Kick-off: brushed DC servo motor with holding brake and tachogenerator

Builders of small robots and machine tools need a motor for one axis that follows its speed command closely and stays put when the power fails. We sell to them through dealers, who also do the servicing. Brushes must therefore be changed with hand tools while the motor stays bolted to the machine. Plan for 1,200 a year. It is a middle-priced product: cost counts, but less than a reliable axis.

Targets:
- 0.8 N m continuously at 3,000 rpm, bolted to a 400 x 400 x 12 mm aluminium plate in 40 °C air; 2.4 N m for acceleration.
- Runs on existing drives: 51.3 V and 306 W input at the rated point, 18 A at peak.
- The output shaft takes 150 N sideways, 20 mm ahead of the mounting face.
- Holds 2 N m at standstill without power. Releases on 24 V, less 10%.
- Speed signal of 6 V per 1,000 rpm, with at most 3% ripple peak to peak behind a 0.1 ms filter.
- Fits inside a 115 mm circle round the shaft's line, flexible leads apart, and within 240 mm behind the mounting face.
- Mass 2.66 kg, as the arm builders have budgeted.
- Protection IP44.
- Power, brake and signal connections that cannot be swapped.

Given interfaces:
- Pilot 50 h6, 2.5 mm high; four M5 threads on a 65 mm circle.
- Output shaft 11 g6 with a 4 x 4 mm key, reaching 32 mm from the mounting face, with room for a hub 28 mm long.
- At the rear, a free shaft end 7 mm across and 16 mm long for an encoder.

We are a small electric-motor works. There is money for small tools that make pieces by the thousand, but none for large tools that make one piece per motor.

**Design reasoning**

**What the targets ask of the shaft, the winding and the brake**

- Rated output is 0.8 N m x 314 rad/s = 251 W. Of the 306 W input, 55 W becomes heat.
- The peak allows 18 A for 2.4 N m, so the hot motor must give at least 0.133 N m/A, before drag.
- The side load, the 2 N m hold and the 240 mm length all meet on the shaft, so I settle that first.

**One shaft for three machines**

1. *Motor, brake and tacho share one shaft and two bearings.* The shaft ends 214.5 mm behind the mounting face and the rubber cap over it 218.5 mm, which leaves 21.5 mm. A separate tacho with two 8 mm bearings and a 15 mm coupling would need 31 mm more, and the coupling would twist between motor and signal.

2. *A 6002 bearing floats in front and a 6000 is locked behind.* Their middles are 106 mm apart, and the load acts 30 mm ahead of the front one. That bearing sees 150 x 136/106 = 192 N, little for a 6002. A wave washer preloads it and lets the shaft grow. The side load stresses the C45 shaft most at the output shoulder: 150 N x 16 mm on 11 mm gives 18 MPa.

**Enough flux through a thin yoke**

3. *Four poles, not two.* Each pole carries about 0.65 mWb, and half of it returns each way through the steel yoke: 0.325 mWb over 3.5 x 53.5 mm is 1.7 T. Two poles with the same gap field would need a 7 mm wall and add 0.38 kg. Four ferrite arcs, 7 mm thick, leave a 0.5 mm air gap round the 57 mm armature.

4. *21 slots, with 21 coils of 18 turns in a wave winding.* The 756 conductors in two paths give 756 x 2 x 0.65 mWb / 2π = 0.156 N m/A cold. Hot, I estimate 0.143 N m/A and 0.77 ohm. At 6 A that is 0.86 N m, less 0.06 of drag. The voltage is 45 + 4.6, plus about 1.5 V at the brushes.

5. *Brushes only 3 mm thick.* On the 30 mm commutator a brush covers 11.5 degrees. Less the 2.3 degree bar gap, plus the 8.6 degree half-bar offset of the wave winding, a coil stays shorted for 17.8 degrees. The magnets are 18 degrees apart. A 4 mm brush would exceed that by 3.6 degrees. The coil sides sit about 2 degrees off the gaps' middles, so sparking must be tested.

**Brushes that come out sideways**

6. *Four radial holders, not a brush ring behind an end cover.* Brake and tacho sit behind the commutator, so a ring would mean stripping both. Here a rubber cap pulls off, an insulating plug unscrews, and the spring lifts the contact disc clear.

7. *Brass guides in phenolic sleeves.* The brass carries the current and the phenolic insulates it from the housing. Each brush carries 3 A on 27 mm², or 0.11 A/mm². The 1.3 N spring gives 48 kPa.

**Holding with two rubbing faces**

8. *Springs close the brake and a coil opens it.* Six springs give 200 N. On two faces at a 22.5 mm mean radius, with a friction of 0.28, that holds 200 x 2 x 0.0225 x 0.28 = 2.5 N m. A single face would need 317 N for 2 N m. I estimate the magnet's pull at 21.6 V, hot, as 358 N across a new 0.15 mm gap but only 217 N at 0.3 mm, so one face could not release when worn.

9. *Ground spacers set the gap.* Three spacers, 6.45 mm long, separate pot and counter plate and guide the sliding plate. There is no adjuster; the disc is renewed at a 0.3 mm gap.

**A smooth speed signal**

10. *A small DC generator with 13 slots and narrow magnets.* The odd slot number and 50 degree Alnico arcs keep the ripple low. The field ring turns in its registers until the brushes stand at neutral, and is then clamped. The armature is 30 mm across and passes the 31 mm hole of the rear housing.

**Keeping splashes out and leads apart**

11. *O-rings in the four body joints, a lip seal at the output, sealant at the tacho's registers, a rubber cap over the rear shaft end.* Each spigot has 2.2 mm of plain land beyond its O-ring to centre the joint. The rear cap's 15.5 mm neck snaps into a 15 mm recess in the end wall. A raised collar would hold it too, but would take length from the 16 mm of free shaft that an encoder needs once the cap is pulled out.

12. *Three cables with plugs of 6, 4.5 and 3 mm pitch.* Power enters through a gland and reaches clip terminals on the guides; two links join opposite guides. The earth core has its own screw. The tacho uses a screened pair through a boot, and the brake two leads through a second gland.

**Making 1,200 a year**

- Housings and adapter ring: aluminium 6061-T6, turned and milled. Dies for these single large pieces are ruled out. Milled pockets remove mass from the housings.
- Yoke and tacho ring: turned from steel tube, painted outside.
- Laminations: M400-50A, stamped; 96,000 a year for the motor alone justify a progressive die.
- End stars, sleeves, commutator hub and caps: small moulds, with draft where they leave the tool.
- Brass guides: turned, then broached for the oblong brush.
- Brake plates: laser-cut and ground flat.
- Slot liners, wedges and labels: die-cut PET as drawn; the motor's liners and wedges must become aramid.
- Bought: bearings, seals, magnets, brushes, tacho commutator, brake coil, terminals, glands, plugs and fasteners.

**Assembly and service**

1. Press the bonded stack on the shaft; add end stars, liners and commutator. Wind, wedge, solder and varnish. Turn the track and balance.
2. Pin the adapter ring to the yoke and bond the magnets between its prongs.
3. Fit the front bearing to the shaft, then the brush housing with holders, leads and rear bearing.
4. Add yoke and front housing; draw everything together with four M4 tie bolts that run between the magnets. Press in the shaft seal.
5. Build the brake on the brush housing and close the rear housing over it.
6. Lock the tacho armature on its shaft flats; add field ring and housing.
7. Insert brushes, plugs and caps; run in, set the tacho's neutral, clamp its ring, test and push in the rear cap.

Motor and tacho brushes change from outside. A new brake disc means taking the plug off the brake leads, then removing the tacho, rear housing and counter plate. Alnico weakens once its armature is out, so the field ring needs a steel keeper, not drawn so far, and its 6 V must be checked afterwards.

**Check against the brief**

- 0.8 N m at 3,000 rpm on the given plate: to be tested. I estimate the winding at 130 °C. The PET slot liners have no margin there, and the hottest coils lie above it, so liners and wedges must change to aramid.
- 2.4 N m at 18 A: 18 x 0.143 - 0.06 = 2.5 N m; to be tested hot.
- 51.3 V and 306 W: about 51 V x 6 A = 306 W, with nothing to spare; to be tested. Cold, the same point needs 49 + 3 + 1.5 = 53.5 V; the buyer must say whether the drives can give that.
- 150 N side load: met. With peak torque and a notch factor of 3, the shaft's 18 MPa become 73, against about 250 MPa in fatigue for C45. The front bearing's 192 N are far below its 5.6 kN rating.
- Hold 2 N m: 2.5 N m new and about 2.4 N m worn, if friction stays at 0.28; to be tested. Play in hexagon and spacers lets the held shaft move about one degree.
- Release at 21.6 V: to be tested. At the wear limit the estimate is 217 N against 193 N of spring force, a thin margin.
- 6 V per 1,000 rpm: set by trimming the magnets; to be tested. Ripple: about 2% estimated, to be tested.
- 115 mm circle: met, about 101 mm over the glands.
- 240 mm behind the face: met, 218.5 mm over the rear cap.
- 2.66 kg: missed. The pieces add up to about 3.0 kg, of which the brake is 0.4 kg. Leaving out the brake would save enough, but the hold needs it, and I see no other cheap way to lose 0.34 kg. So the buyer must answer before release: can the arms carry 3.0 kg, or must the motor be laid out anew for less?
- IP44: missed as drawn. The plugs have no seals; sealed ones must replace them, unless the buyer can promise a dry place. On the body, the four tacho caps stand 0.3 mm off their holders and need sealing rings, which aren't in the model yet. Another weak place is the rear shaft end, which leaves through a 7.5 mm hole with 0.25 mm of open gap all round. The rubber cap closes it; where an encoder takes the cap's place, the encoder's cover must do so, or splashes reach the tacho. The whole is to be tested.
- Given interfaces: met; pilot 49.99 mm, shaft 10.99 mm, rear end 6.99 x 16 mm, and the hub has its 28 mm.
- Brushes changed in place: met for the motor's, if the machine leaves access to all four sides. The tacho's caps are smooth and tapered, and must get a screwdriver slot.
- Connections that cannot be swapped: met by pitch and keying.
- Cost: not costed; to be worked out before release.

design.py (build123d, millimetres) builds the pieces and their assembly, and ends with product, the parts list, where each made piece names the folder of its shop programs. Its other words: bodies: what moves as one, the first standing still; joins: how the copies of a body hold; joints: a tree, each at 0 in the pose drawn; after: joints that move first; flexible: thin and springy; stops: copies that meet at the end of a range; springs: their two ends; cables: drawn only; order: each copy with the way it comes from, and how far; show: about six seconds of the product at work; stands: false if it is held, hung or bolted down; mounted: what a wall, door or bench holds; in_place: wound, tied or threaded where it sits; yearly: how many are made in a year; spec: the ratings, loads, sizes and flows of such a product; drives: what moves each axis. Part 1 of 3:

FILE: design.py
"""Brushed DC servo motor, 51 V, 0.8 N m, 3000 rpm, with holding brake and tachogenerator.

Pieces on the shaft's line are built along their own z, which points from the output end to the rear.
X_... are stations from the mounting face, R_... distances from the shaft's line.
Angles round that line count from the far side (0) over the top (90) to the near side (180).
"""

import math

from build123d import *


# ---- Body
AXIS_Z = 45.5
FRONT_D, FRONT_L = 78.5, 25.5
YOKE_D, YOKE_L = 79, 53.5
RING_L = 4
BRUSH_HOUSING_D, BRUSH_HOUSING_L = 82, 35.5
REAR_D, REAR_L = 81, 41
TACHO_RING_D, TACHO_RING_L = 49, 20.5
TACHO_HOUSING_D, TACHO_HOUSING_L = 50, 18.5
X_YOKE = FRONT_L
X_RING = X_YOKE + YOKE_L
X_BRUSH_HOUSING = X_RING + RING_L
X_REAR = X_BRUSH_HOUSING + BRUSH_HOUSING_L
X_TACHO_RING = X_REAR + REAR_L
X_TACHO_HOUSING = X_TACHO_RING + TACHO_RING_L
X_END = X_TACHO_HOUSING + TACHO_HOUSING_L
FINE_EDGE, EDGE, LEAD_IN = 0.2, 0.3, 0.5
POLES = 4
POLE_ANGLES = [45 + 360 / POLES * k for k in range(POLES)]
TOP = 90

# ---- Fits and holes
SPIGOT_PLAY, SLIP, KNURL, BUSH_PRESS, BEARING_GRIP, KEY_GRIP, BOND = 0.06, 0.01, 0.08, 0.03, 0.006, 0.03, 0.05
PITCH = {3: 0.5, 4: 0.7, 5: 0.8}  # ISO metric coarse
CLEARANCE = {3: 3.4, 4: 4.5}  # ISO 273 medium

# ---- Mounting face: pilot 50 h6, four M5 on a 65 circle
PILOT_D, PILOT_L = 50, 2.5
MOUNT_M, MOUNT_CIRCLE, MOUNT_THREAD, MOUNT_DRILL = 5, 65, 11, 13.5

# ---- Registers, seals and tie bolts
# The four body joints have O-rings; the tacho's registers and the screw heads get a silicone-free sealant.
# Bolts, screws and set screws are locked with thread adhesive.
YOKE_BORE, ROOM_D, SPIGOT_L = 72, 68, 4.5  # each spigot centres on 2.2 of plain land ahead of its groove
O_RING_CORD, O_GROOVE_DEPTH, O_GROOVE_W, O_GROOVE_AT = 1, 0.8, 1.4, 0.6  # 20% squeeze
SEAL_D, SEAL_W, SEAL_SEAT, WEB_T, WEB_HOLE = 24, 5, 5.3, 1.7, 17  # DIN 3760 shaft seal 15 x 24 x 5
SEAL_LAND, SEAL_LEAD_D, SEAL_LEAD_L = 14.9, 13.1, 1.6  # the bearing passes clear over the lip's track; DIN 3760 lead-in
TIE_BOLT_M, TIE_BOLT_L, TIE_BOLT_THREAD, TIE_BOLT_CIRCLE, BOLT_SEAT_D, BOLT_SEAT_DEPTH = 4, 110, 20, 63, 8, 8
GAP_ANGLES = [a - 45 for a in POLE_ANGLES]  # between the magnets
PIN_D, PIN_L, PIN_IN, PIN_HOLE, PIN_CIRCLE, PIN_ANGLE, PIN_ROOM = 1.5, 10, 3, 1.8, 75.5, 270, 0.5  # ISO 8752 spring pin
FRONT_POCKET, FRONT_POCKET_DEPTH = (23, 56, 10), 11  # radius, arc and width
BACK_POCKET, BACK_POCKET_DEPTH = (22, 72, 13), 10

# ---- Bearings: bore, outside, width, inner ring's outside
FRONT_BEARING = (15, 32, 9, 20.4)  # 6002, floating
REAR_BEARING = (10, 26, 8, 15.1)  # 6000, locked
WAVE_D, WAVE_BORE, WAVE_T, WAVE_GAP, WAVE_PRELOAD, WAVES = 31, 26.5, 0.4, 1, 0.2, 3  # 2 high when free, drawn nearly as fitted
X_SEAL_FLOOR = SEAL_SEAT - PILOT_L
X_WAVE = X_SEAL_FLOOR + WEB_T
X_FRONT_BEARING = X_WAVE + WAVE_GAP
X_COLLAR = X_FRONT_BEARING + FRONT_BEARING[2]
X_FRONT_ROOM = X_COLLAR + 0.5
X_END_WALL, X_REAR_BEARING, SHOULDER_HOLE = 110, 112, 22
X_REAR_CLIP = X_REAR_BEARING + REAR_BEARING[2]
SHAFT_CLIP_T, SHAFT_CLIP_SINK, BORE_CLIP_T, BORE_CLIP_D, CLIP_PLAY = 1, 0.4, 1.2, 27.2, 0.1  # DIN 471 and DIN 472 grooves

# ---- Shaft: output end 11 g6 with a DIN 6885 key in a P9 keyway
OUTPUT_D, OUTPUT_L = 11, 32
STUB_D, STUB_L = 7, 16
X_SHOULDER = -PILOT_L - 1.5  # a hub stops here, clear of pilot and seal
CENTRE_D, CENTRE_DEPTH = 2.3, 2  # 60 degree centre holes
KEY_W, KEY_L, KEY_SINK, X_KEY, KEY_ANGLE = 4, 18, 2.5, -20, 160
COLLAR_D, STACK_SEAT, COMMUTATOR_SEAT, NECK_D, HUB_SEAT, TACHO_SEAT = 17, 14, 12, 9.95, 9, 8
HUB_KEY_W, HUB_KEY_L, HUB_KEY_SINK, HUB_KEYWAY_TO = 3, 8, 1.8, 5.9  # DIN 6885
SET_FLAT_AT, SET_FLAT_L = 3.6, 4  # under the tacho's set screws

# ---- Armature: wave winding, 21 coils of 18 turns of 0.8 wire, class H; 0.54 ohm and 0.156 N m/A when cold.
# At 0.8 N m and 3000 rpm it runs at about 130 C and the magnets at 80 C: 0.77 ohm, 0.143 N m/A, 6 A and 51 V.
ARMATURE_D, SHEET_T, SHEETS = 57, 0.5, 80
SLOTS, TOOTH_W, SLOT_ROOT, SLOT_TOP, SLOT_MOUTH = 21, 2.4, 14.5, 27.2, 1.8
MOTOR_SLOT = (SLOTS, TOOTH_W, SLOT_ROOT, SLOT_TOP)
STACK_L = SHEETS * SHEET_T
X_STACK = X_YOKE + (YOKE_L - STACK_L) / 2
STAR_D, STAR_T, STAR_L, STAR_BORE, STAR_SLEEVE_D, STAR_DRAFT = 56.5, 1.2, 14, 17.3, 19.8, 0.15
INDEX_D, INDEX_CIRCLE, INDEX_ANGLES, PEG_L = 2, 22, (60, 180, 300), 2  # the stars' pegs stand in these holes of the stack
DOG_W, DOG_T, DOG_L, DOG_PLAY = 3, 2, 2, 0.1  # the commutator's dog in the rear star's notch lines the bars up with the slots
LINER_T, LINER_OUT, WEDGE_T, WEDGE_W, WEDGE_PLAY = 0.25, 2, 0.5, 5.4, 0.1
LINER_L = STACK_L + 2 * LINER_OUT
HEAD_D, HEAD_BORE, HEAD_FROM, HEAD_TO, WIRE_D = 53, 20.5, 2.2, 11, 0.8  # end turns
PUTTY_D, PUTTY_BORE, PUTTY_T, PUTTY_ARC = 45, 37, 1.5, 20
AIR_GAP, MAGNET_L, MAGNET_ARC = 0.5, 44, 72
PRONG_L, PRONG_PLAY = 4, 0.3  # prongs of the adapter ring space and clock the magnets; the play is in degrees
X_MAGNETS = X_RING - SPIGOT_L - MAGNET_L
COMMUTATOR_D, COMMUTATOR_L, X_COMMUTATOR, COMMUTATOR_BUSH_D = 30, 18.5, 86.5, 15
RISER_D, RISER_L, RISER_SLOT_W, RISER_SLOT_DEPTH = 35, 3, 2 * WIRE_D, 1.3
RISER = (RISER_D, RISER_L, RISER_SLOT_W, RISER_SLOT_DEPTH)
BAR_GAP, BAR_FOOT_R, ANCHOR_R, ANCHOR_NECK, ANCHOR_ANGLE, RESIN_D, RESIN_DRAFT = 0.6, 12.5, 10.6, 1.2, 82, 26.5, 0.4

# ---- Motor brush gear
X_BRUSHES = 97.5
CAP_D, CAP_TOP_D, CAP_RIM, CAP_EDGE, CAP_SPOT_D, R_CAP_SEAT, R_CAP_TOP = 24, 21.5, 2.5, 1.2, 25, 38.5, 49
CAP_TAB_AT, CAP_TAB_R, CAP_TAB_TOP_R, CAP_TAB_H = 6, 8.3, 4, 3.5  # a sloping tab toward the rear
# The brushes are thin, so that they short a coil only while its sides lie between the magnets.
BRUSH_A, BRUSH_T, BRUSH_L, BRUSH_PLAY, WAY_LEAD_D = 9, 3, 13, 0.1, 9.6  # along the shaft, across it, radial
SPRING_WAY_D = 5  # the spring is wider than the brush, and runs in a bore down the middle of its way
GUIDE_D, GUIDE_HEAD_D, R_GUIDE, R_GUIDE_HEAD, R_DISC, R_GUIDE_TOP = 12, 14, 16.5, 36.5, 38, 45
HOLDER_D, HOLDER_COLLAR_D, R_HOLDER, R_HOLDER_TOP, HOLDER_FLAT, HOLDER_FLAT_L, CAP_GRIP = 17, 19, 27, 47, 0.5, 9, 0.5
PLUG_M, PLUG_PITCH, PLUG_L, PLUG_NOSE_L, PLUG_SLOT_W, PLUG_SLOT_DEPTH = 12, 1, 8.5, 1.5, 1.2, 1.2
PLUG_HEAD_D, PLUG_HEAD_L, PLUG_RELIEF_D, PLUG_RELIEF_L = 13.8, 1.7, 10.6, 1.5  # the insulating head hides all live brass when the cap is off
DISC_D, DISC_T, DISC_HOLE, DIMPLE_D, DIMPLE_H = 10.5, 0.5, 1.5, 2.5, 0.6
# 1.3 N; with the plug out it lifts the disc clear of the holder, even when the brush has worn by 6.
BRUSH_SPRING = dict(wire=0.3, outer=4.6, active_coils=12, free_length=27, fitted_length=R_DISC - COMMUTATOR_D / 2 - BRUSH_L)
TERMINAL = dict(seat=11.4, r=20, width=3, thickness=0.5)  # the groove in the guide, and the strip of the clip in it
TERMINAL_GRIP, TERMINAL_PLAY, TERMINAL_GAPE = 0.3, 0.2, 65
BEAD_D, BEAD_AT, BEAD_GRIP = 19.8, 5, 0.2  # the cap snaps over it
BOSS_BORE, Z_BOSSES, BAY = 60, 5, (31, 32, 9)  # four bays leave a boss round each holder
SET_M, SET_CIRCLE, SET_LEAD, HOLDER_SET_L, SET_PAD_D, SET_PAD_L, TACHO_SET_L = 3, 67, 9.5, 6, 2, 0.8, 4

# ---- Cable entries
GLAND_M, GLAND_PITCH, GLAND_AF, GLAND_NUT_AF, GLAND_NECK_D, GLAND_H, GLAND_HEX_H, GLAND_SPOT_D, R_GLAND = 10, 1, 13, 12.5, 12.3, 10, 2.5, 16, 40
GLAND_THREAD_L, GLAND_BORE, INSERT_D, INSERT_FROM, INSERT_TO = 4, 6, 9, 3, 8
X_BRAKE_GLAND, ARCH_R, ARCH_TURN = 132.5, 8, 20
X_POWER_GLAND, POWER_ANGLE = 103, 14
X_BOOT, BOOT_D, R_BOOT_BEND, BOOT_BEND_R, BOOT_BEND = 186.5, 6.4, 28, 17, 60
BOOT_HOLE, BOOT_LIP_D, BOOT_LIP_T, R_BOOT, BOOT_TAIL = 6, 7.5, 1, 19.6, 3
TIE_W, TIE_T, TIE_HEAD, TIE_BITE = 2.5, 1, 3.5, 0.5
POWER_CABLE_D, TACHO_CABLE_D, BRAKE_LEAD_D, TWIN_PITCH = 4.4, 4.2, 2, 2.2
POWER_CORE_D, TACHO_CORE_D = 1.6, 1
EARTH_ANGLE, EARTH_SCREW_L, LUG_ANGLE, LUG_D, LUG_T, LUG_L, LUG_BARREL, TOOTHED_T = -13, 6, 120, 6, 0.8, 11, 5, 0.4
CONNECTOR_L, CONNECTOR_H, CONNECTOR_Y = 22, 7, 110
POWER_PITCH, BRAKE_PITCH, TACHO_PITCH = 6, 4.5, 3  # no plug fits another's socket
X_BRAKE_CONNECTOR, X_POWER_CONNECTOR, X_TACHO_CONNECTOR = 117, 134, 154

# ---- Rear housing
REAR_BORE, REAR_WALL, REAR_HOLE = 74, 6.5, 31  # it comes off over the tacho's armature
SCREW_M, SCREW_THREAD, SCREW_DRILL = 3, 9.5, 11
REAR_SCREW_L, REAR_SCREW_CIRCLE, HEAD_SEAT_D, HEAD_SEAT_DEPTH = 40, 66, 6.5, 3.5
REAR_SCREW_ANGLES = [a + 22.5 for a in GAP_ANGLES]
REAR_POCKET, REAR_POCKET_DEPTH = (30.5, 45, 11), 4

# ---- Spring-applied brake: 200 N on two faces at a radius of 22.5 hold 2.5 N m with a friction of 0.28, and 3.2 N m with 0.35.
# Spacers and plate are ground to 0.01 and the disc is faced to 0.02, so a new gap is 0.11 to 0.19. The disc is renewed at 0.3.
# The coil has 1080 turns of 0.25 wire, 48 ohm. At 120 C and 21.6 V it pulls 358 N across 0.15, and 217 N across 0.3.
X_POT = X_REAR + SPIGOT_L
POT_D, POT_L, POT_BORE, POT_PILOT_L = 62, 17, 20, 1.2
COIL_D, COIL_BORE, COIL_DEPTH, COIL_SINK, FORMER_T = 48.5, 33, 13.5, 0.5, 0.4
POT_LEAD_HOLE, LEAD_SLOT_W, BUSH_BORE, BUSH_L, BUSH_GRIP = 6, 4.5, 4.2, 6, 0.2
BRAKE_CIRCLE, BRAKE_SCREW_L, SPACER_D, SPACER_BORE, SPACER_PLAY = 55, 35, 5, 3.2, 0.1
BRAKE_SCREW_ANGLES = [TOP + 70 + 120 * k for k in range(3)]
BRAKE_SPRING_ANGLES = [a + side * 30 for a in BRAKE_SCREW_ANGLES for side in (-1, 1)]
BRAKE_GAP, PLATE_T, SPRING_POCKET_D, SPRING_POCKET_DEPTH = 0.15, 2.8, 4.7, 12
COUNTER_D, COUNTER_BORE, COUNTER_EAR_R, COUNTER_FILLET = 52, 39, 4, 2
LINING_D, LINING_BORE, LINING_T, LINING_WEB = 49, 41, 3.5, 3
HUB_AF, HUB_L, HUB_HEX_L, HUB_COLLAR_D, HUB_PLAY, HUB_CHAMFER = 16, 10, 6, 15, 0.05, 1
BRAKE_SPRING = dict(wire=0.8, outer=4.4, active_coils=10, free_length=15.9, fitted_length=SPRING_POCKET_DEPTH + BRAKE_GAP)  # 33.5 N
X_POT_FACE = X_POT + POT_L
X_PLATE = X_POT_FACE + BRAKE_GAP
X_LINING = X_PLATE + PLATE_T
X_COUNTER_PLATE = X_LINING + LINING_T
X_HUB = X_LINING - HUB_CHAMFER
SPACER_L = X_COUNTER_PLATE - X_POT_FACE

# ---- Tachogenerator: 13 coils of 115 turns of 0.125 wire; its magnets are trimmed to give 6 V per 1000 rpm
TACHO_BORE, TACHO_REGISTER_D, TACHO_REGISTER_L, TACHO_RECESS, TACHO_WALL, STUB_HOLE = 43, 47, 1.5, 1.7, 3, 7.5
REAR_CAP_SEAT_D, REAR_CAP_LAND, REAR_CAP_BEAD_D, REAR_CAP_SINK = 15, 0.8, 16, 2  # sunk into the end wall, so that the free shaft end keeps its length
REAR_CAP_FLANGE_D, REAR_CAP_D, REAR_CAP_BORE, REAR_CAP_WALL, REAR_CAP_DRAFT = 20, 13, 9, 2, 1
TACHO_ROOM_D, TACHO_BAY = 36, (17.5, 22, 7)  # four bays leave a boss round each holder
TACHO_SCREW_L, TACHO_SCREW_CIRCLE, TACHO_SCREW_ANGLES, COUNTERSINK_D, SCREW_HEAD_D = 45, 37, (0, 180), 7.1, 6.7
TACHO_D, TACHO_SHEETS, TACHO_GAP, TACHO_MAGNET_L, TACHO_MAGNET_ARC = 30, 20, 0.4, 14, 50  # narrow poles keep the ripple low
TACHO_SLOT, TACHO_MOUTH = (13, 2, 9.2, 13.9), 1.2
TACHO_STACK_L = TACHO_SHEETS * SHEET_T
TACHO_STAR_D, TACHO_STAR_T, TACHO_STAR_L, TACHO_STAR_SLEEVE_D, TACHO_STAR_DRAFT = 29.6, 0.8, 4.2, 13.4, 0.05
TACHO_LINER_T, TACHO_LINER_OUT, TACHO_WEDGE_T, TACHO_WEDGE_W = 0.2, 1.2, 0.35, 4.3
TACHO_LINER_L = TACHO_STACK_L + 2 * TACHO_LINER_OUT
TACHO_HEAD_D, TACHO_HEAD_BORE, TACHO_HEAD_FROM, TACHO_HEAD_TO, TACHO_END_T = 26, 14, 1.3, 3.8, 0.5
X_SLEEVE, X_STUB, SLEEVE_COLLAR_D, SLEEVE_COLLAR_L, SLEEVE_D, SLEEVE_END_D = 159, 194.5, 16, 5, 11.5, 10
X_TACHO_STACK, X_SLEEVE_SET = X_SLEEVE + SLEEVE_COLLAR_L + TACHO_STAR_L, X_SLEEVE + SLEEVE_COLLAR_L / 2
SLEEVE_SET_ANGLES = (0, 90)
TACHO_COMMUTATOR_D, TACHO_COMMUTATOR_L, X_TACHO_COMMUTATOR, TACHO_BAR_ARC, TACHO_HUB_D = 18, 11, 183, 25, 15
TACHO_RISER = (20.5, 1.2, 1, 0.6)  # diameter and length, and its slot's width and depth
X_TACHO_BRUSHES, TACHO_FLANGE_D, TACHO_SPOT_D, R_TACHO_FLANGE = 189, 13, 13.2, 25
TACHO_CAP_D, TACHO_CAP_TOP_D, TACHO_CAP_H, TACHO_CAP_RIM, TACHO_CAP_EDGE = 9.5, 7, 4.2, 1, 1
TACHO_HOLDER_D, R_TACHO_HOLDER, R_TACHO_SEAT, RIB_D = 10, 15, 23, 2
TACHO_GUIDE_D, R_TACHO_GUIDE, R_TACHO_DISC, TACHO_WAY_LEAD_D = 7, 10, 20, 3.6
TACHO_TERMINAL = dict(seat=6.6, r=11.6, width=2, thickness=0.3)
TACHO_CAP_M, TACHO_CAP_PITCH, TACHO_CAP_NOSE_L, TACHO_PLUG_TOP = 5, 0.5, 0.7, 3
TACHO_CAP_LIFT = 0.3  # the plug seats on the contact disc, and the cap stays clear of the holder
TACHO_BRUSH_A, TACHO_BRUSH_T, TACHO_BRUSH_L = 3, 2.5, 6  # oblong, so that its hollow goes in only along the commutator
TACHO_DISC_D, TACHO_DISC_T, TACHO_DISC_HOLE, TACHO_DIMPLE_D, TACHO_DIMPLE_H = 4.2, 0.3, 0.7, 1.3, 0.3
# 0.55 N; with the cap off it lifts the disc clear of the holder, even when the brush has worn by 2.5.
TACHO_SPRING = dict(wire=0.18, outer=2.4, active_coils=13, free_length=13.5, fitted_length=R_TACHO_DISC - TACHO_COMMUTATOR_D / 2 - TACHO_BRUSH_L)

# ---- Rating plates, left blank
LABEL_W, LABEL_T, LABEL_CORNER = 14.5, 0.3, 1.5
MOTOR_LABEL_ARC, X_MOTOR_LABELS = 84, (31.5, 58.5)
TACHO_LABEL_ARC, TACHO_LABEL_ANGLE, X_TACHO_LABEL = 107, 142, 162
POLARITY_LABEL_W, POLARITY_LABEL_ARC, POLARITY_LABEL_ANGLE, X_POLARITY_LABEL = 6, 18, 97, 110
TEST_LABEL_W, TEST_LABEL_ARC, TEST_LABEL_ANGLE, X_TEST_LABEL = 4.5, 10, 129, 112


# ---- Places

def polar(r, angle):
    return r * math.cos(math.radians(angle)), r * math.sin(math.radians(angle))


def circle_of(diameter, angles):
    return [polar(diameter / 2, a) for a in angles]


def evenly(count, first=0):
    return [first + 360 / count * k for k in range(count)]


def spot(x, r, angle):
    """A point of the product by station, distance from the shaft's line and angle."""
    y, z = polar(r, angle)
    return Vector(x, y, AXIS_Z + z)


def outward(angle):
    return Vector(0, *polar(1, angle))


def axial(x, angle=0, r=0, way=1):
    """Along the shaft at station x, r off its line; way -1 looks toward the output end."""
    return Location(Plane(spot(x, r, angle), x_dir=outward(angle), z_dir=(way, 0, 0)))


def radial(x, angle, r):
    """Pointing away from the shaft, with the piece's x along it."""
    return Location(Plane(spot(x, r, angle), x_dir=(1, 0, 0), z_dir=outward(angle)))


def on_wall(z, angle, r):
    """The same, in a housing's own coordinates."""
    return Plane((*polar(r, angle), z), x_dir=(0, 0, 1), z_dir=(*polar(1, angle), 0))


# ---- Sketches and features

def broken(corners):
    """Corners (diameter, z) or (diameter, z, chamfer) of a turned piece as points (radius, z)."""
    plain = [Vector(c[0] / 2, c[1]) for c in corners]
    points = []
    for k, (corner, here) in enumerate(zip(corners, plain)):
        neighbours = (plain[k - 1], plain[(k + 1) % len(plain)])
        points += [here + (n - here).normalized() * corner[2] for n in neighbours] if len(corner) > 2 else [here]
    return [(p.X, p.Y) for p in points]


def section(corners):
    with BuildSketch(Plane.XZ) as sketch:
        Polygon(*broken(corners), align=None)
    return sketch.sketch


def band(bore, outside, z0, z1, edge=0):
    """The section of a plain ring."""
    return section([(d, z, edge) if edge and d else (d, z) for d, z in ((bore, z0), (outside, z0), (outside, z1), (bore, z1))])


def soft_band(bore, outside, z0, z1, radius):
    with BuildSketch(Plane.XZ) as sketch:
        with Locations(((bore + outside) / 4, (z0 + z1) / 2)):
            RectangleRounded((outside - bore) / 2, abs(z1 - z0), radius)
    return sketch.sketch


def axial_holes(circle, angles, diameter, z0, z1):
    with BuildSketch(Plane.XY.offset(min(z0, z1))) as sketch:
        with Locations(*circle_of(circle, angles)):
            Circle(diameter / 2)
    extrude(sketch.sketch, amount=abs(z1 - z0), mode=Mode.SUBTRACT)


def radial_hole(z, angle, diameter, r0, r1):
    with BuildSketch(on_wall(z, angle, r0)) as sketch:
        Circle(diameter / 2)
    extrude(sketch.sketch, amount=r1 - r0, mode=Mode.SUBTRACT)


def mouth(plane, diameter):
    """The lead-in of a hole, on a plane whose normal points out of the piece."""
    with Locations(plane):
        Cone(diameter / 2, diameter / 2 + EDGE, EDGE, align=(Align.CENTER, Align.CENTER, Align.MAX), mode=Mode.SUBTRACT)


def kidneys(z, angles, radius, arc, width):
    """Pockets between ribs or bosses."""
    with BuildSketch(Plane.XY.offset(z)) as sketch:
        for angle in angles:
            with BuildLine(mode=Mode.PRIVATE) as middle:
                CenterArc((0, 0), radius, angle - arc / 2, arc)
            SlotArc(middle.wire(), width)
    return sketch.sketch


def groove_ends(shoulder, way=1):
    """Of the O-ring's groove in a spigot."""
    return shoulder + way * O_GROOVE_AT, shoulder + way * (O_GROOVE_AT + O_GROOVE_W)


def o_groove(bore, ends):
    revolve(band(bore - 2 * O_GROOVE_DEPTH, bore, *ends), Axis.Z, mode=Mode.SUBTRACT)


def slot_flank(slot, inset=0):
    """A slot between parallel teeth, along x: the radius of its round root, where root and flank meet, and the flank's top."""
    count, tooth, root, top = slot
    half = 180 / count
    radius = polar(root, half)[1] - tooth / 2 - inset
    dx, dy = polar(radius, 90 + half)
    return radius, (root + dx, dy), (top, dy + (top - root - dx) * math.tan(math.radians(half)))


def slot_shape(slot, inset=0):
    radius, (x0, y0), (x1, y1) = slot_flank(slot, inset)
    with BuildSketch() as sketch:
        with BuildLine():
            Polyline((x0, -y0), (x1, -y1), (x1, y1), (x0, y0))
            ThreePointArc((x0, y0), (slot[2] - radius, 0), (x0, -y0))
        make_face()
    return sketch.sketch


def slotted_disc(diameter, bore, slot, mouth):
    one_slot = slot_shape(slot)
    with BuildSketch() as sketch:
        Circle(diameter / 2)
        Circle(bore / 2, mode=Mode.SUBTRACT)
        with PolarLocations(0, slot[0]):
            add(one_slot, mode=Mode.SUBTRACT)
        with PolarLocations(diameter / 2, slot[0]):
            Rectangle(diameter / 5, mouth, mode=Mode.SUBTRACT)
    return sketch.sketch


def hexagon(across_flats, z=0, turn=0):
    with BuildSketch(Plane.XY.offset(z)) as sketch:
        RegularPolygon(across_flats / 2, 6, major_radius=False, rotation=turn)
    return sketch.sketch


def turned(corners):
    with BuildPart() as part:
        revolve(section(corners), Axis.Z)
    return part.part


def plain_ring(bore, outside, length, edge=0):
    with BuildPart() as part:
        revolve(band(bore, outside, 0, length, edge), Axis.Z)
    return part.part


# ---- Housings

SPIGOT_D = YOKE_BORE - SPIGOT_PLAY
FRONT_HOUSING = [
    (SEAL_D, -PILOT_L, LEAD_IN), (PILOT_D - SLIP, -PILOT_L, LEAD_IN), (PILOT_D - SLIP, 0), (FRONT_D, 0, LEAD_IN), (FRONT_D, FRONT_L, EDGE),
    (SPIGOT_D, FRONT_L), (SPIGOT_D, FRONT_L + SPIGOT_L, EDGE), (ROOM_D, FRONT_L + SPIGOT_L, EDGE), (ROOM_D, X_FRONT_ROOM),
    (FRONT_BEARING[1], X_FRONT_ROOM, LEAD_IN), (FRONT_BEARING[1], X_WAVE), (WEB_HOLE, X_WAVE), (WEB_HOLE, X_SEAL_FLOOR), (SEAL_D, X_SEAL_FLOOR)]
FRONT_GROOVE = groove_ends(FRONT_L)
FRONT_PIN_DEPTH = PIN_L - PIN_IN + PIN_ROOM


def make_front_housing():
    with BuildPart() as part:
        revolve(section(FRONT_HOUSING), Axis.Z)
        o_groove(YOKE_BORE, FRONT_GROOVE)
        extrude(kidneys(X_FRONT_ROOM, POLE_ANGLES, *FRONT_POCKET), amount=-FRONT_POCKET_DEPTH, mode=Mode.SUBTRACT)
        axial_holes(MOUNT_CIRCLE, POLE_ANGLES, MOUNT_M, 0, MOUNT_THREAD)
        axial_holes(MOUNT_CIRCLE, POLE_ANGLES, MOUNT_M - PITCH[MOUNT_M], 0, MOUNT_DRILL)
        for x, y in circle_of(MOUNT_CIRCLE, POLE_ANGLES):
            mouth(Plane((x, y, 0), z_dir=(0, 0, -1)), MOUNT_M)
        axial_holes(TIE_BOLT_CIRCLE, GAP_ANGLES, CLEARANCE[TIE_BOLT_M], 0, X_FRONT_ROOM)
        axial_holes(TIE_BOLT_CIRCLE, GAP_ANGLES, BOLT_SEAT_D, 0, BOLT_SEAT_DEPTH)
        axial_holes(PIN_CIRCLE, [PIN_ANGLE], PIN_HOLE, FRONT_L, FRONT_L - FRONT_PIN_DEPTH)
    return part.part


YOKE = [(YOKE_BORE, 0, LEAD_IN), (YOKE_D, 0, EDGE), (YOKE_D, YOKE_L, EDGE), (YOKE_BORE, YOKE_L, LEAD_IN)]


def make_yoke():
    with BuildPart() as part:
        revolve(section(YOKE), Axis.Z)
        axial_holes(PIN_CIRCLE, [PIN_ANGLE], PIN_D, 0, PIN_IN)
        axial_holes(PIN_CIRCLE, [PIN_ANGLE], PIN_D, YOKE_L, YOKE_L - PIN_IN)
    return part.part


PRONG_D, Z_PRONGS, MAGNET_ROOM = SPIGOT_D - 2 * EDGE, -SPIGOT_L - PRONG_L, MAGNET_ARC + PRONG_PLAY
ADAPTER_RING = [
    (ROOM_D, Z_PRONGS, EDGE), (PRONG_D, Z_PRONGS, EDGE), (PRONG_D, -SPIGOT_L), (SPIGOT_D, EDGE - SPIGOT_L), (SPIGOT_D, 0), (BRUSH_HOUSING_D, 0, LEAD_IN),
    (BRUSH_HOUSING_D, RING_L, EDGE), (SPIGOT_D, RING_L), (SPIGOT_D, RING_L + SPIGOT_L, EDGE), (ROOM_D, RING_L + SPIGOT_L, EDGE)]
RING_GROOVES = (groove_ends(0, -1), groove_ends(RING_L))


def make_adapter_ring():
    with BuildPart() as part:
        revolve(section(ADAPTER_RING), Axis.Z)
        for ends in RING_GROOVES:
            o_groove(YOKE_BORE, ends)
        with BuildSketch(Plane.XY.offset(Z_PRONGS)):
            with PolarLocations(0, POLES, POLE_ANGLES[0]):
                Polygon((0, 0), polar(YOKE_D, -MAGNET_ROOM / 2), polar(YOKE_D, MAGNET_ROOM / 2), align=None)
        extrude(amount=PRONG_L, mode=Mode.SUBTRACT)
        axial_holes(PIN_CIRCLE, [PIN_ANGLE], PIN_HOLE, 0, RING_L)
    return part.part


Z_END_WALL, Z_BEARING, Z_CLIP, Z_BACK, Z_HOLDERS, Z_POWER = (x - X_BRUSH_HOUSING for x in (X_END_WALL, X_REAR_BEARING, X_REAR_CLIP, X_POT, X_BRUSHES, X_POWER_GLAND))
BRUSH_HOUSING = [
    (YOKE_BORE, 0, LEAD_IN), (BRUSH_HOUSING_D, 0, EDGE), (BRUSH_HOUSING_D, BRUSH_HOUSING_L, EDGE),
    (REAR_BORE - SPIGOT_PLAY, BRUSH_HOUSING_L), (REAR_BORE - SPIGOT_PLAY, Z_BACK, EDGE), (REAR_BEARING[1], Z_BACK, EDGE), (REAR_BEARING[1], Z_BEARING),
    (SHOULDER_HOLE, Z_BEARING), (SHOULDER_HOLE, Z_END_WALL), (BOSS_BORE, Z_END_WALL), (BOSS_BORE, Z_BOSSES, EDGE), (YOKE_BORE, Z_BOSSES)]
BACK_GROOVE = groove_ends(BRUSH_HOUSING_L)
BORE_CLIP_GROOVE = (Z_CLIP - CLIP_PLAY, Z_CLIP + BORE_CLIP_T)
BACK_POCKET_ANGLES = [a + 60 for a in BRAKE_SCREW_ANGLES]
BACK_PIN_DEPTH = PIN_L - PIN_IN - RING_L + PIN_ROOM


def make_brush_housing():
    inside, outside = BOSS_BORE / 2 - 2, BRUSH_HOUSING_D / 2
    with BuildPart() as part:
        revolve(section(BRUSH_HOUSING), Axis.Z)
        revolve(band(REAR_BEARING[1], BORE_CLIP_D, *BORE_CLIP_GROOVE), Axis.Z, mode=Mode.SUBTRACT)
        o_groove(REAR_BORE, BACK_GROOVE)
        extrude(kidneys(Z_BACK, BACK_POCKET_ANGLES, *BACK_POCKET), amount=-BACK_POCKET_DEPTH, mode=Mode.SUBTRACT)
        extrude(kidneys(Z_END_WALL, GAP_ANGLES, *BAY), amount=-Z_END_WALL, mode=Mode.SUBTRACT)
        for angle in POLE_ANGLES:
            radial_hole(Z_HOLDERS, angle, HOLDER_D, inside, outside)
            radial_hole(Z_HOLDERS, angle, CAP_SPOT_D, R_CAP_SEAT, outside)
            mouth(on_wall(Z_HOLDERS, angle, R_CAP_SEAT), HOLDER_D)
        radial_hole(Z_POWER, POWER_ANGLE, GLAND_M, BAY[0], outside)
        radial_hole(Z_POWER, POWER_ANGLE, GLAND_SPOT_D, R_GLAND, outside)
        axial_holes(TIE_BOLT_CIRCLE, GAP_ANGLES, TIE_BOLT_M, Z_END_WALL, Z_BACK)
        axial_holes(TIE_BOLT_CIRCLE, [EARTH_ANGLE], SCREW_M, Z_END_WALL, Z_BACK)
        axial_holes(SET_CIRCLE, POLE_ANGLES, SET_M, Z_HOLDERS, Z_BACK)
        axial_holes(SET_CIRCLE, POLE_ANGLES, CLEARANCE[SET_M], Z_BACK - SET_LEAD, Z_BACK)
        for circle, angles in ((REAR_SCREW_CIRCLE, REAR_SCREW_ANGLES), (BRAKE_CIRCLE, BRAKE_SCREW_ANGLES)):
            axial_holes(circle, angles, SCREW_M, Z_BACK, Z_BACK - SCREW_THREAD)
            axial_holes(circle, angles, SCREW_M - PITCH[SCREW_M], Z_BACK, Z_BACK - SCREW_DRILL)
        axial_holes(PIN_CIRCLE, [PIN_ANGLE], PIN_HOLE, 0, BACK_PIN_DEPTH)
    return part.part


REAR_HOUSING = [
    (REAR_BORE, 0, LEAD_IN), (REAR_D, 0, EDGE), (REAR_D, REAR_L, LEAD_IN), (TACHO_REGISTER_D, REAR_L, EDGE), (TACHO_REGISTER_D, REAR_L - TACHO_RECESS),
    (REAR_HOLE, REAR_L - TACHO_RECESS, EDGE), (REAR_HOLE, REAR_L - REAR_WALL), (REAR_BORE, REAR_L - REAR_WALL)]
Z_BRAKE_GLAND = X_BRAKE_GLAND - X_REAR
REAR_POCKET_ANGLES = [a + 45 for a in REAR_SCREW_ANGLES]


def make_rear_housing():
    with BuildPart() as part:
        revolve(section(REAR_HOUSING), Axis.Z)
        extrude(kidneys(REAR_L - REAR_WALL, REAR_POCKET_ANGLES, *REAR_POCKET), amount=REAR_POCKET_DEPTH, mode=Mode.SUBTRACT)
        axial_holes(REAR_SCREW_CIRCLE, REAR_SCREW_ANGLES, CLEARANCE[SCREW_M], REAR_L - REAR_WALL, REAR_L)
        axial_holes(REAR_SCREW_CIRCLE, REAR_SCREW_ANGLES, HEAD_SEAT_D, REAR_L - HEAD_SEAT_DEPTH, REAR_L)
        axial_holes(TACHO_SCREW_CIRCLE, TACHO_SCREW_ANGLES, SCREW_M, REAR_L - REAR_WALL, REAR_L)
        radial_hole(Z_BRAKE_GLAND, TOP, GLAND_M, REAR_BORE / 2 - 1, REAR_D / 2)
        radial_hole(Z_BRAKE_GLAND, TOP, GLAND_SPOT_D, R_GLAND, REAR_D / 2 + 1)
    return part.part


REGISTER_D = TACHO_REGISTER_D - SPIGOT_PLAY
TACHO_RING = [
    (TACHO_BORE, -TACHO_REGISTER_L, EDGE), (REGISTER_D, -TACHO_REGISTER_L, EDGE), (REGISTER_D, 0), (TACHO_RING_D, 0), (TACHO_RING_D, TACHO_RING_L),
    (REGISTER_D, TACHO_RING_L), (REGISTER_D, TACHO_RING_L + TACHO_REGISTER_L, EDGE), (TACHO_BORE, TACHO_RING_L + TACHO_REGISTER_L, EDGE)]


def make_tacho_ring():  # it is turned in its registers to set neutral, then clamped
    return turned(TACHO_RING)


Z_TACHO_FLOOR, Z_TACHO_HOLDERS, Z_BOOT = TACHO_HOUSING_L - TACHO_WALL, X_TACHO_BRUSHES - X_TACHO_HOUSING, X_BOOT - X_TACHO_HOUSING
TACHO_HOUSING = [
    (TACHO_REGISTER_D, 0, EDGE), (TACHO_HOUSING_D, 0, EDGE), (TACHO_HOUSING_D, TACHO_HOUSING_L, LEAD_IN), (REAR_CAP_SEAT_D, TACHO_HOUSING_L, FINE_EDGE),
    (REAR_CAP_SEAT_D, TACHO_HOUSING_L - REAR_CAP_LAND), (REAR_CAP_BEAD_D, TACHO_HOUSING_L - REAR_CAP_LAND),
    (REAR_CAP_BEAD_D, TACHO_HOUSING_L - REAR_CAP_SINK), (STUB_HOLE, TACHO_HOUSING_L - REAR_CAP_SINK),
    (STUB_HOLE, Z_TACHO_FLOOR), (TACHO_ROOM_D, Z_TACHO_FLOOR), (TACHO_ROOM_D, TACHO_RECESS), (TACHO_REGISTER_D, TACHO_RECESS)]


def make_tacho_housing():
    inside, outside = TACHO_ROOM_D / 2 - 2, TACHO_HOUSING_D / 2 + 1
    with BuildPart() as part:
        revolve(section(TACHO_HOUSING), Axis.Z)
        extrude(kidneys(Z_TACHO_FLOOR, GAP_ANGLES, *TACHO_BAY), amount=-Z_TACHO_FLOOR, mode=Mode.SUBTRACT)
        for angle in POLE_ANGLES:
            radial_hole(Z_TACHO_HOLDERS, angle, TACHO_HOLDER_D, inside, outside)
            radial_hole(Z_TACHO_HOLDERS - TACHO_HOLDER_D / 2, angle, RIB_D, inside, outside)  # for the holder's rib
            radial_hole(Z_TACHO_HOLDERS, angle, TACHO_SPOT_D, R_TACHO_SEAT, outside)
            mouth(on_wall(Z_TACHO_HOLDERS, angle, R_TACHO_SEAT), TACHO_HOLDER_D)
        radial_hole(Z_BOOT, TOP, BOOT_HOLE, inside, outside)
        with Locations(*[(x, y, TACHO_HOUSING_L) for x, y in circle_of(TACHO_SCREW_CIRCLE, TACHO_SCREW_ANGLES)]):
            CounterSinkHole(CLEARANCE[SCREW_M] / 2, COUNTERSINK_D / 2, TACHO_WALL, 90)
    return part.part


def label(diameter, arc, width=LABEL_W):
    with BuildPart() as part:
        revolve(band(diameter, diameter + 2 * LABEL_T, 0, width), Axis.Z, revolution_arc=arc)
        fillet(part.edges().sort_by(SortBy.LENGTH)[:4], LABEL_CORNER)
    return part.part


def make_motor_label():
    return label(YOKE_D, MOTOR_LABEL_ARC)


def make_tacho_label():
    return label(TACHO_RING_D, TACHO_LABEL_ARC)


def make_polarity_label():
    return label(BRUSH_HOUSING_D, POLARITY_LABEL_ARC, POLARITY_LABEL_W)


def make_test_label():
    return label(BRUSH_HOUSING_D, TEST_LABEL_ARC, TEST_LABEL_W)


# ---- Shaft and armature

X_TIP, X_TAIL, X_STACK_END, X_COMMUTATOR_END = -OUTPUT_L, X_END + STUB_L, X_STACK + STACK_L, X_COMMUTATOR + COMMUTATOR_L
SHAFT = [
    (0, X_TIP + CENTRE_DEPTH), (CENTRE_D, X_TIP), (OUTPUT_D - SLIP, X_TIP, LEAD_IN), (OUTPUT_D - SLIP, X_SHOULDER),
    (SEAL_LEAD_D, X_SHOULDER), (SEAL_LAND, X_SHOULDER + SEAL_LEAD_L), (SEAL_LAND, X_WAVE),
    (FRONT_BEARING[0] + BEARING_GRIP, X_WAVE + LEAD_IN), (FRONT_BEARING[0] + BEARING_GRIP, X_COLLAR), (COLLAR_D, X_COLLAR, FINE_EDGE), (COLLAR_D, X_STACK, FINE_EDGE),
    (STACK_SEAT + KNURL, X_STACK), (STACK_SEAT + KNURL, X_STACK_END), (STACK_SEAT - BOND, X_STACK_END + 1), (STACK_SEAT - BOND, X_COMMUTATOR, FINE_EDGE),
    (COMMUTATOR_SEAT + BUSH_PRESS, X_COMMUTATOR), (COMMUTATOR_SEAT + BUSH_PRESS, X_COMMUTATOR_END), (COMMUTATOR_SEAT - BOND, X_COMMUTATOR_END + 1), (COMMUTATOR_SEAT - BOND, X_REAR_BEARING, FINE_EDGE),
    (REAR_BEARING[0] + BEARING_GRIP, X_REAR_BEARING), (REAR_BEARING[0] + BEARING_GRIP, X_REAR_CLIP), (NECK_D, X_REAR_CLIP), (NECK_D, X_HUB),
    (HUB_SEAT - SLIP, X_HUB), (HUB_SEAT - SLIP, X_SLEEVE), (TACHO_SEAT - SLIP, X_SLEEVE), (TACHO_SEAT - SLIP, X_STUB, EDGE),
    (STUB_D - SLIP, X_STUB), (STUB_D - SLIP, X_TAIL, LEAD_IN), (CENTRE_D, X_TAIL), (0, X_TAIL - CENTRE_DEPTH)]
CLIP_SEATS = [(REAR_BEARING[0], X_REAR_CLIP), (HUB_SEAT, X_HUB + HUB_L)]
KEYWAYS = [  # middle, floor, width, length
    (X_KEY, OUTPUT_D / 2 - KEY_SINK, KEY_W - KEY_GRIP, KEY_L), (X_HUB + HUB_L / 2, HUB_SEAT / 2 - HUB_KEY_SINK, HUB_KEY_W - KEY_GRIP, HUB_KEY_L)]


def make_shaft():  # the stack's seat is knurled, and its crests are then ground to size
    with BuildPart() as part:
        revolve(section(SHAFT), Axis.Z)
        for seat, z in CLIP_SEATS:
            revolve(band(seat - SHAFT_CLIP_SINK, seat + 1, z - CLIP_PLAY, z + SHAFT_CLIP_T), Axis.Z, mode=Mode.SUBTRACT)
        for z, floor, width, length in KEYWAYS:
            with BuildSketch(on_wall(z, 0, floor)):
                SlotOverall(length, width)
            extrude(amount=width, mode=Mode.SUBTRACT)
        for angle in SLEEVE_SET_ANGLES:
            with BuildSketch(on_wall(X_SLEEVE_SET, angle, SET_FLAT_AT)):
                Rectangle(SET_FLAT_L, TACHO_SEAT)
            extrude(amount=TACHO_SEAT / 2, mode=Mode.SUBTRACT)
    return part.part


def make_lamination():  # phosphated, which insulates it from its neighbours
    with BuildPart() as part:
        extrude(slotted_disc(ARMATURE_D, STACK_SEAT, MOTOR_SLOT, SLOT_MOUTH), amount=SHEET_T)
        axial_holes(INDEX_CIRCLE, INDEX_ANGLES, INDEX_D, 0, SHEET_T)
    return part.part


def star_sleeve(bore, outside, thickness, length, draft):
    return section([(bore + 2 * draft, 0), (outside, 0), (outside, thickness), (outside - 2 * draft, length), (bore, length)])


NOTCH_W, NOTCH_L = DOG_W + DOG_PLAY, DOG_L + 2 * DOG_PLAY


def make_end_star():
    with BuildPart() as part:
        extrude(slotted_disc(STAR_D, STAR_SLEEVE_D - 1, MOTOR_SLOT, SLOT_MOUTH), amount=STAR_T)
        revolve(star_sleeve(STAR_BORE, STAR_SLEEVE_D, STAR_T, STAR_L, STAR_DRAFT), Axis.Z)
        with BuildSketch():
            with Locations(*circle_of(INDEX_CIRCLE, INDEX_ANGLES)):
                Circle((INDEX_D - DOG_PLAY) / 2)
        extrude(amount=-PEG_L)
        with Locations((0, 0, STAR_L)):
            Box(STAR_SLEEVE_D, NOTCH_W, NOTCH_L, align=(Align.MIN, Align.CENTER, Align.MAX), mode=Mode.SUBTRACT)
    return part.part


def lower(slot, by):
    """The part of a slot that lies so far under its top."""
    return (*slot[:3], slot[3] - by)


def liner(slot, thickness, length):
    outer, inner = slot_shape(slot), slot_shape(lower(slot, -thickness), thickness)
    with BuildPart() as part:
        with BuildSketch():
            add(outer)
            add(inner, mode=Mode.SUBTRACT)
        extrude(amount=length)
    return part.part


def wedge(length, width, thickness):
    with BuildPart() as part:
        Box(length, width, thickness, align=(Align.CENTER, Align.CENTER, Align.MIN))
    return part.part


LINED_SLOT = lower(MOTOR_SLOT, WEDGE_T + WEDGE_PLAY)


def make_slot_liner():
    return liner(LINED_SLOT, LINER_T, LINER_L)


def make_slot_wedge():
    return wedge(LINER_L, WEDGE_W, WEDGE_T)


def winding(slot, inset, length, head, bars_at, riser, end_t):
    """Coil sides in the slots, end turns on both sides of the stack, and a pair of coil ends in the riser of each commutator bar."""
    bore, outside, start, end = head
    riser_d, riser_l, end_w, sunk = riser
    side = slot_shape(slot, inset)
    with BuildPart() as part:
        with BuildSketch(Plane.XY.offset(-(start + end) / 2)):
            with PolarLocations(0, slot[0]):
                add(side)
        extrude(amount=length + start + end)
        for z0, z1 in ((-end, -start), (length + start, length + end)):
            revolve(soft_band(bore, outside, z0, z1, (end - start) / 2.5), Axis.Z)
        with BuildSketch(Plane.XY.offset(length + end)):
            with PolarLocations(riser_d / 2 - sunk + end_t / 2, slot[0]):
                Rectangle(end_t, end_w)
        extrude(amount=bars_at + riser_l - length - end)
    return part.part


def make_armature_winding():
    # A coil spans 5 slots and 11 bars. Each of its ends sweeps on by three slots within the end turns, which puts the brushes on the poles' middles.
    return winding(lower(MOTOR_SLOT, WEDGE_T + BOND), LINER_T, STACK_L, (HEAD_BORE, HEAD_D, HEAD_FROM, HEAD_TO), X_COMMUTATOR - X_STACK, RISER, WIRE_D)


def make_balancing_putty():  # one dab on each end of the winding brings the finished rotor to G2.5
    with BuildPart() as part:
        revolve(band(PUTTY_BORE, PUTTY_D, 0, PUTTY_T, LEAD_IN), Axis.Z, revolution_arc=PUTTY_ARC)
    return part.part


def bar_side(r):
    """Where the flank of a commutator bar crosses the radius r."""
    return polar(r, 180 / SLOTS - math.degrees(math.asin(BAR_GAP / 2 / r)))


ANCHOR_W = ANCHOR_NECK + 2 * (BAR_FOOT_R - ANCHOR_R) / math.tan(math.radians(ANCHOR_ANGLE))
BAR_HALF = [bar_side(RISER_D / 2), (BAR_FOOT_R, bar_side(BAR_FOOT_R)[1]), (BAR_FOOT_R, ANCHOR_NECK / 2), (ANCHOR_R, ANCHOR_W / 2)]
BAR_FLANKS = BAR_HALF + [(x, -y) for x, y in reversed(BAR_HALF)]


def bar_section():
    with BuildSketch() as sketch:
        with BuildLine():
            Polyline(*BAR_FLANKS)
            ThreePointArc(BAR_FLANKS[-1], (RISER_D / 2, 0), BAR_FLANKS[0])
        make_face()
    return sketch.sketch


def riser_slot(riser, angle=0):
    diameter, length, width, depth = riser
    with BuildSketch(on_wall(length / 2, angle, diameter / 2 - depth)) as sketch:
        Rectangle(length, width)
    extrude(sketch.sketch, amount=2 * depth, mode=Mode.SUBTRACT)


def make_commutator_bar():  # tapered strip with a dovetail; the track is turned true on the wound armature's journals
    with BuildPart() as part:
        extrude(bar_section(), amount=COMMUTATOR_L)
        revolve(band(COMMUTATOR_D, RISER_D + 1, RISER_L, COMMUTATOR_L), Axis.Z, mode=Mode.SUBTRACT)
        riser_slot(RISER)
    return part.part


def make_commutator_hub():
    bar = bar_section()
    with BuildPart() as part:
        revolve(section([(COMMUTATOR_BUSH_D, 0), (RESIN_D, 0), (RESIN_D - RESIN_DRAFT, COMMUTATOR_L), (COMMUTATOR_BUSH_D, COMMUTATOR_L)]), Axis.Z)
        with BuildSketch():
            with PolarLocations(0, SLOTS):
                add(bar)
        extrude(amount=COMMUTATOR_L, mode=Mode.SUBTRACT)
        with Locations(((STAR_BORE + STAR_SLEEVE_D) / 4, 0, 0)):
            Box(DOG_T, DOG_W, DOG_L, align=(Align.CENTER, Align.CENTER, Align.MAX))
    return part.part


COMMUTATOR_BUSH = [(COMMUTATOR_SEAT, 0, EDGE), (COMMUTATOR_BUSH_D, 0), (COMMUTATOR_BUSH_D, COMMUTATOR_L), (COMMUTATOR_SEAT, COMMUTATOR_L)]


def make_commutator_bush():  # it takes the press fit and the shaft's shoulder, and spares the resin
    return turned(COMMUTATOR_BUSH)


def magnet(bore, outside, length, arc):
    with BuildPart() as part:
        revolve(band(bore, outside, 0, length, EDGE), Axis.Z, revolution_arc=arc)
    return part.part


def make_magnet():
    return magnet(ARMATURE_D + 2 * AIR_GAP, YOKE_BORE - BOND, MAGNET_L, MAGNET_ARC)


# ---- Motor brush gear

GUIDE_L, GUIDE_NECK, GUIDE_FLOOR = R_GUIDE_TOP - R_GUIDE, R_GUIDE_HEAD - R_GUIDE, R_DISC - R_GUIDE
GUIDE_THREAD_END = GUIDE_FLOOR + 1.5 * PLUG_PITCH
BRUSH_GUIDE = [
    (0, 0), (GUIDE_D, 0, EDGE), (GUIDE_D, GUIDE_NECK), (GUIDE_HEAD_D, GUIDE_NECK), (GUIDE_HEAD_D, GUIDE_L), (PLUG_M, GUIDE_L), (PLUG_M, GUIDE_THREAD_END),
    (PLUG_M - PLUG_PITCH, GUIDE_THREAD_END), (PLUG_M - PLUG_PITCH, GUIDE_FLOOR), (WAY_LEAD_D, GUIDE_FLOOR), (0, GUIDE_FLOOR - WAY_LEAD_D / 2)]


def terminal_groove(terminal, foot):
    """Its ends, from the foot of a guide that stands at this radius."""
    return [terminal["r"] - foot + side * terminal["width"] / 2 for side in (-1, 1)]


def guide(corners, along, across, length, terminal, foot, spring_way=0):
    with BuildPart() as part:
        revolve(section(corners), Axis.Z)
        revolve(band(terminal["seat"], 2 * terminal["seat"], *terminal_groove(terminal, foot)), Axis.Z, mode=Mode.SUBTRACT)
        with BuildSketch():
            Rectangle(along + BRUSH_PLAY, across + BRUSH_PLAY)
            if spring_way:
                Circle(spring_way / 2)
        extrude(amount=length, mode=Mode.SUBTRACT)
    return part.part


def make_brush_guide():
    return guide(BRUSH_GUIDE, BRUSH_A, BRUSH_T, GUIDE_FLOOR, TERMINAL, R_GUIDE, SPRING_WAY_D)


def barrel_offset(terminal, core):
    return (terminal["seat"] + core) / 2 + terminal["thickness"]


def clip_terminal(terminal, core):
    """A sprung ring that snaps into a guide's groove, with a crimp barrel on each flank."""
    radius, half, thickness = (terminal["seat"] - TERMINAL_GRIP) / 2, (terminal["width"] - TERMINAL_PLAY) / 2, terminal["thickness"]
    with BuildPart() as part:
        with BuildSketch():
            Circle(radius + thickness)
            Circle(radius, mode=Mode.SUBTRACT)
            Polygon((0, 0), polar(4 * radius, -TERMINAL_GAPE), polar(4 * radius, TERMINAL_GAPE), align=None, mode=Mode.SUBTRACT)
        extrude(amount=half, both=True)
        with BuildSketch(Plane.YZ):
            with PolarLocations(barrel_offset(terminal, core), 2):
                Circle(core / 2 + thickness)
                Circle(core / 2, mode=Mode.SUBTRACT)
        extrude(amount=half, both=True)
    return part.part


def make_brush_terminal():
    return clip_terminal(TERMINAL, POWER_CORE_D)

HOLDER_IN, HOLDER_OUT, HOLDER_STEP = R_HOLDER - R_CAP_SEAT, R_HOLDER_TOP - R_CAP_SEAT, R_GUIDE_HEAD - R_CAP_SEAT
HOLDER_DRAFT = 0.25  # on the diameter
HOLDER_SLEEVE = [
    (GUIDE_D, HOLDER_IN), (HOLDER_D - BOND - HOLDER_DRAFT, HOLDER_IN, EDGE), (HOLDER_D - BOND, 0), (HOLDER_COLLAR_D - HOLDER_DRAFT / 2, 0),
    (HOLDER_COLLAR_D, BEAD_AT - EDGE), (BEAD_D, BEAD_AT), (HOLDER_COLLAR_D, HOLDER_OUT, LEAD_IN), (GUIDE_HEAD_D, HOLDER_OUT), (GUIDE_HEAD_D, HOLDER_STEP), (GUIDE_D, HOLDER_STEP)]
HOLDER_FLAT_AT = HOLDER_D / 2 - HOLDER_FLAT


def make_holder_sleeve():
    with BuildPart() as part:
        revolve(section(HOLDER_SLEEVE), Axis.Z)
        with Locations((HOLDER_FLAT_AT, 0, HOLDER_IN)):  # the set screw's soft pad bears here, and clocks the holder while its glue sets
            Box(HOLDER_D, HOLDER_D, HOLDER_FLAT_L, align=(Align.MIN, Align.CENTER, Align.MIN), mode=Mode.SUBTRACT)
    return part.part


def brush(along, across, length, track_d, spring):
    with BuildPart() as part:
        with BuildSketch(Plane.XY.offset(-1)) as outline:
            Rectangle(along, across)
            chamfer(outline.vertices(), across / 10)
        extrude(amount=length + 1)
        with BuildSketch(Plane.XY.offset(length)):  # the neck centres the spring
            Circle(spring["outer"] / 2 - spring["wire"] - 0.1)
            Rectangle(along, across, mode=Mode.INTERSECT)
        extrude(amount=across / 4)
        with Locations((0, 0, -track_d / 2)):
            Cylinder(track_d / 2, along, rotation=(0, 90, 0), mode=Mode.SUBTRACT)
    return part.part


def make_brush():
    return brush(BRUSH_A, BRUSH_T, BRUSH_L, COMMUTATOR_D, BRUSH_SPRING)


def coil_spring(spring):
    return plain_ring(spring["outer"] - 2 * spring["wire"], spring["outer"], spring["fitted_length"])


def make_brush_spring():
    return coil_spring(BRUSH_SPRING)


def dimpled_disc(diameter, thickness, hole, dimple, depth):
    """The dimple centres the spring, and holds the solder of the brush's braid."""
    under = [(hole, -depth), (dimple, -depth), (dimple + 2 * depth, 0), (diameter, 0)]
    return turned(under + [(d, z + thickness) for d, z in reversed(under)])


def make_contact_disc():
    return dimpled_disc(DISC_D, DISC_T, DISC_HOLE, DIMPLE_D, DIMPLE_H)


PLUG_RELIEF = (PLUG_L - PLUG_HEAD_L - PLUG_RELIEF_L, PLUG_L - PLUG_HEAD_L)
BRUSH_PLUG = [
    (0, 0), (DISC_D, 0, EDGE), (DISC_D, PLUG_NOSE_L), (PLUG_M, PLUG_NOSE_L, LEAD_IN), (PLUG_M, PLUG_RELIEF[1]), (PLUG_HEAD_D, PLUG_RELIEF[1]), (PLUG_HEAD_D, PLUG_L), (0, PLUG_L)]


def make_brush_plug():  # it seats on the contact disc, and its head stays clear of the guide
    with BuildPart() as part:
        revolve(section(BRUSH_PLUG), Axis.Z)
        revolve(band(PLUG_RELIEF_D, PLUG_HEAD_D, *PLUG_RELIEF), Axis.Z, mode=Mode.SUBTRACT)
        with Locations((0, 0, PLUG_L)):
            Box(2 * PLUG_M, PLUG_SLOT_W, 2 * PLUG_SLOT_DEPTH, mode=Mode.SUBTRACT)
    return part.part


CAP_H, CAP_BORE = R_CAP_TOP - R_CAP_SEAT, HOLDER_COLLAR_D - CAP_GRIP
BRUSH_CAP = [(0, 0), (CAP_D, 0), (CAP_D, CAP_RIM), (CAP_TOP_D, CAP_H), (0, CAP_H)]
CAP_HOLLOW = [
    (0, 0), (CAP_BORE + 2 * LEAD_IN, 0), (CAP_BORE, LEAD_IN), (CAP_BORE, BEAD_AT - LEAD_IN), (BEAD_D - BEAD_GRIP, BEAD_AT), (HOLDER_COLLAR_D - BEAD_GRIP, HOLDER_OUT), (0, HOLDER_OUT)]


def make_brush_cap():  # a dust cover over the insulating plug
    with BuildPart() as part:
        revolve(section(BRUSH_CAP), Axis.Z)
        fillet(part.edges().filter_by(GeomType.CIRCLE).sort_by(Axis.Z)[-1], CAP_EDGE)
        with Locations((CAP_TAB_AT, 0, CAP_RIM)):
            Cone(CAP_TAB_R, CAP_TAB_TOP_R, CAP_TAB_H, align=(Align.CENTER, Align.CENTER, Align.MIN))
        revolve(section(CAP_HOLLOW), Axis.Z, mode=Mode.SUBTRACT)
    return part.part


# ---- Brake

BRAKE_POT = [
    (POT_BORE, -POT_PILOT_L, EDGE), (REAR_BEARING[1] - SPIGOT_PLAY, -POT_PILOT_L, EDGE), (REAR_BEARING[1] - SPIGOT_PLAY, 0), (POT_D, 0, EDGE), (POT_D, POT_L, EDGE), (POT_BORE, POT_L, EDGE)]
Z_POT_LEADS = X_BRAKE_GLAND - X_POT


def make_brake_pot():
    with BuildPart() as part:
        revolve(section(BRAKE_POT), Axis.Z)
        revolve(band(COIL_BORE, COIL_D, POT_L - COIL_DEPTH, POT_L), Axis.Z, mode=Mode.SUBTRACT)
        axial_holes(BRAKE_CIRCLE, BRAKE_SCREW_ANGLES, CLEARANCE[SCREW_M], 0, POT_L)
        axial_holes(BRAKE_CIRCLE, BRAKE_SPRING_ANGLES, SPRING_POCKET_D, POT_L - SPRING_POCKET_DEPTH, POT_L)
        radial_hole(Z_POT_LEADS, TOP, POT_LEAD_HOLE, COIL_D / 2 - 1, POT_D / 2 + 1)
        with Locations(on_wall(Z_POT_LEADS, TOP, COIL_D / 2 - 1)):  # the coil's leads slide down this slot
            Box(POT_L, LEAD_SLOT_W, POT_D, align=(Align.MIN, Align.CENTER, Align.MIN), mode=Mode.SUBTRACT)
    return part.part


FORMER = (COIL_BORE + 2 * BOND, COIL_D - 2 * BOND, 0, COIL_DEPTH - COIL_SINK)
COIL = (FORMER[0] + 2 * FORMER_T, FORMER[1] - 2 * FORMER_T, FORMER_T, FORMER[3] - FORMER_T)


def make_brake_coil():
    with BuildPart() as part:
        revolve(band(*COIL), Axis.Z)
    return part.part


def make_coil_former():  # bobbin and outer wrap insulate the wire from the pot
    with BuildPart() as part:
        revolve(band(*FORMER, FINE_EDGE), Axis.Z)
        revolve(band(*COIL), Axis.Z, mode=Mode.SUBTRACT)
        radial_hole(Z_POT_LEADS - POT_L + COIL_DEPTH, TOP, LEAD_SLOT_W, COIL[1] / 2 - 1, COIL_D / 2)
    return part.part
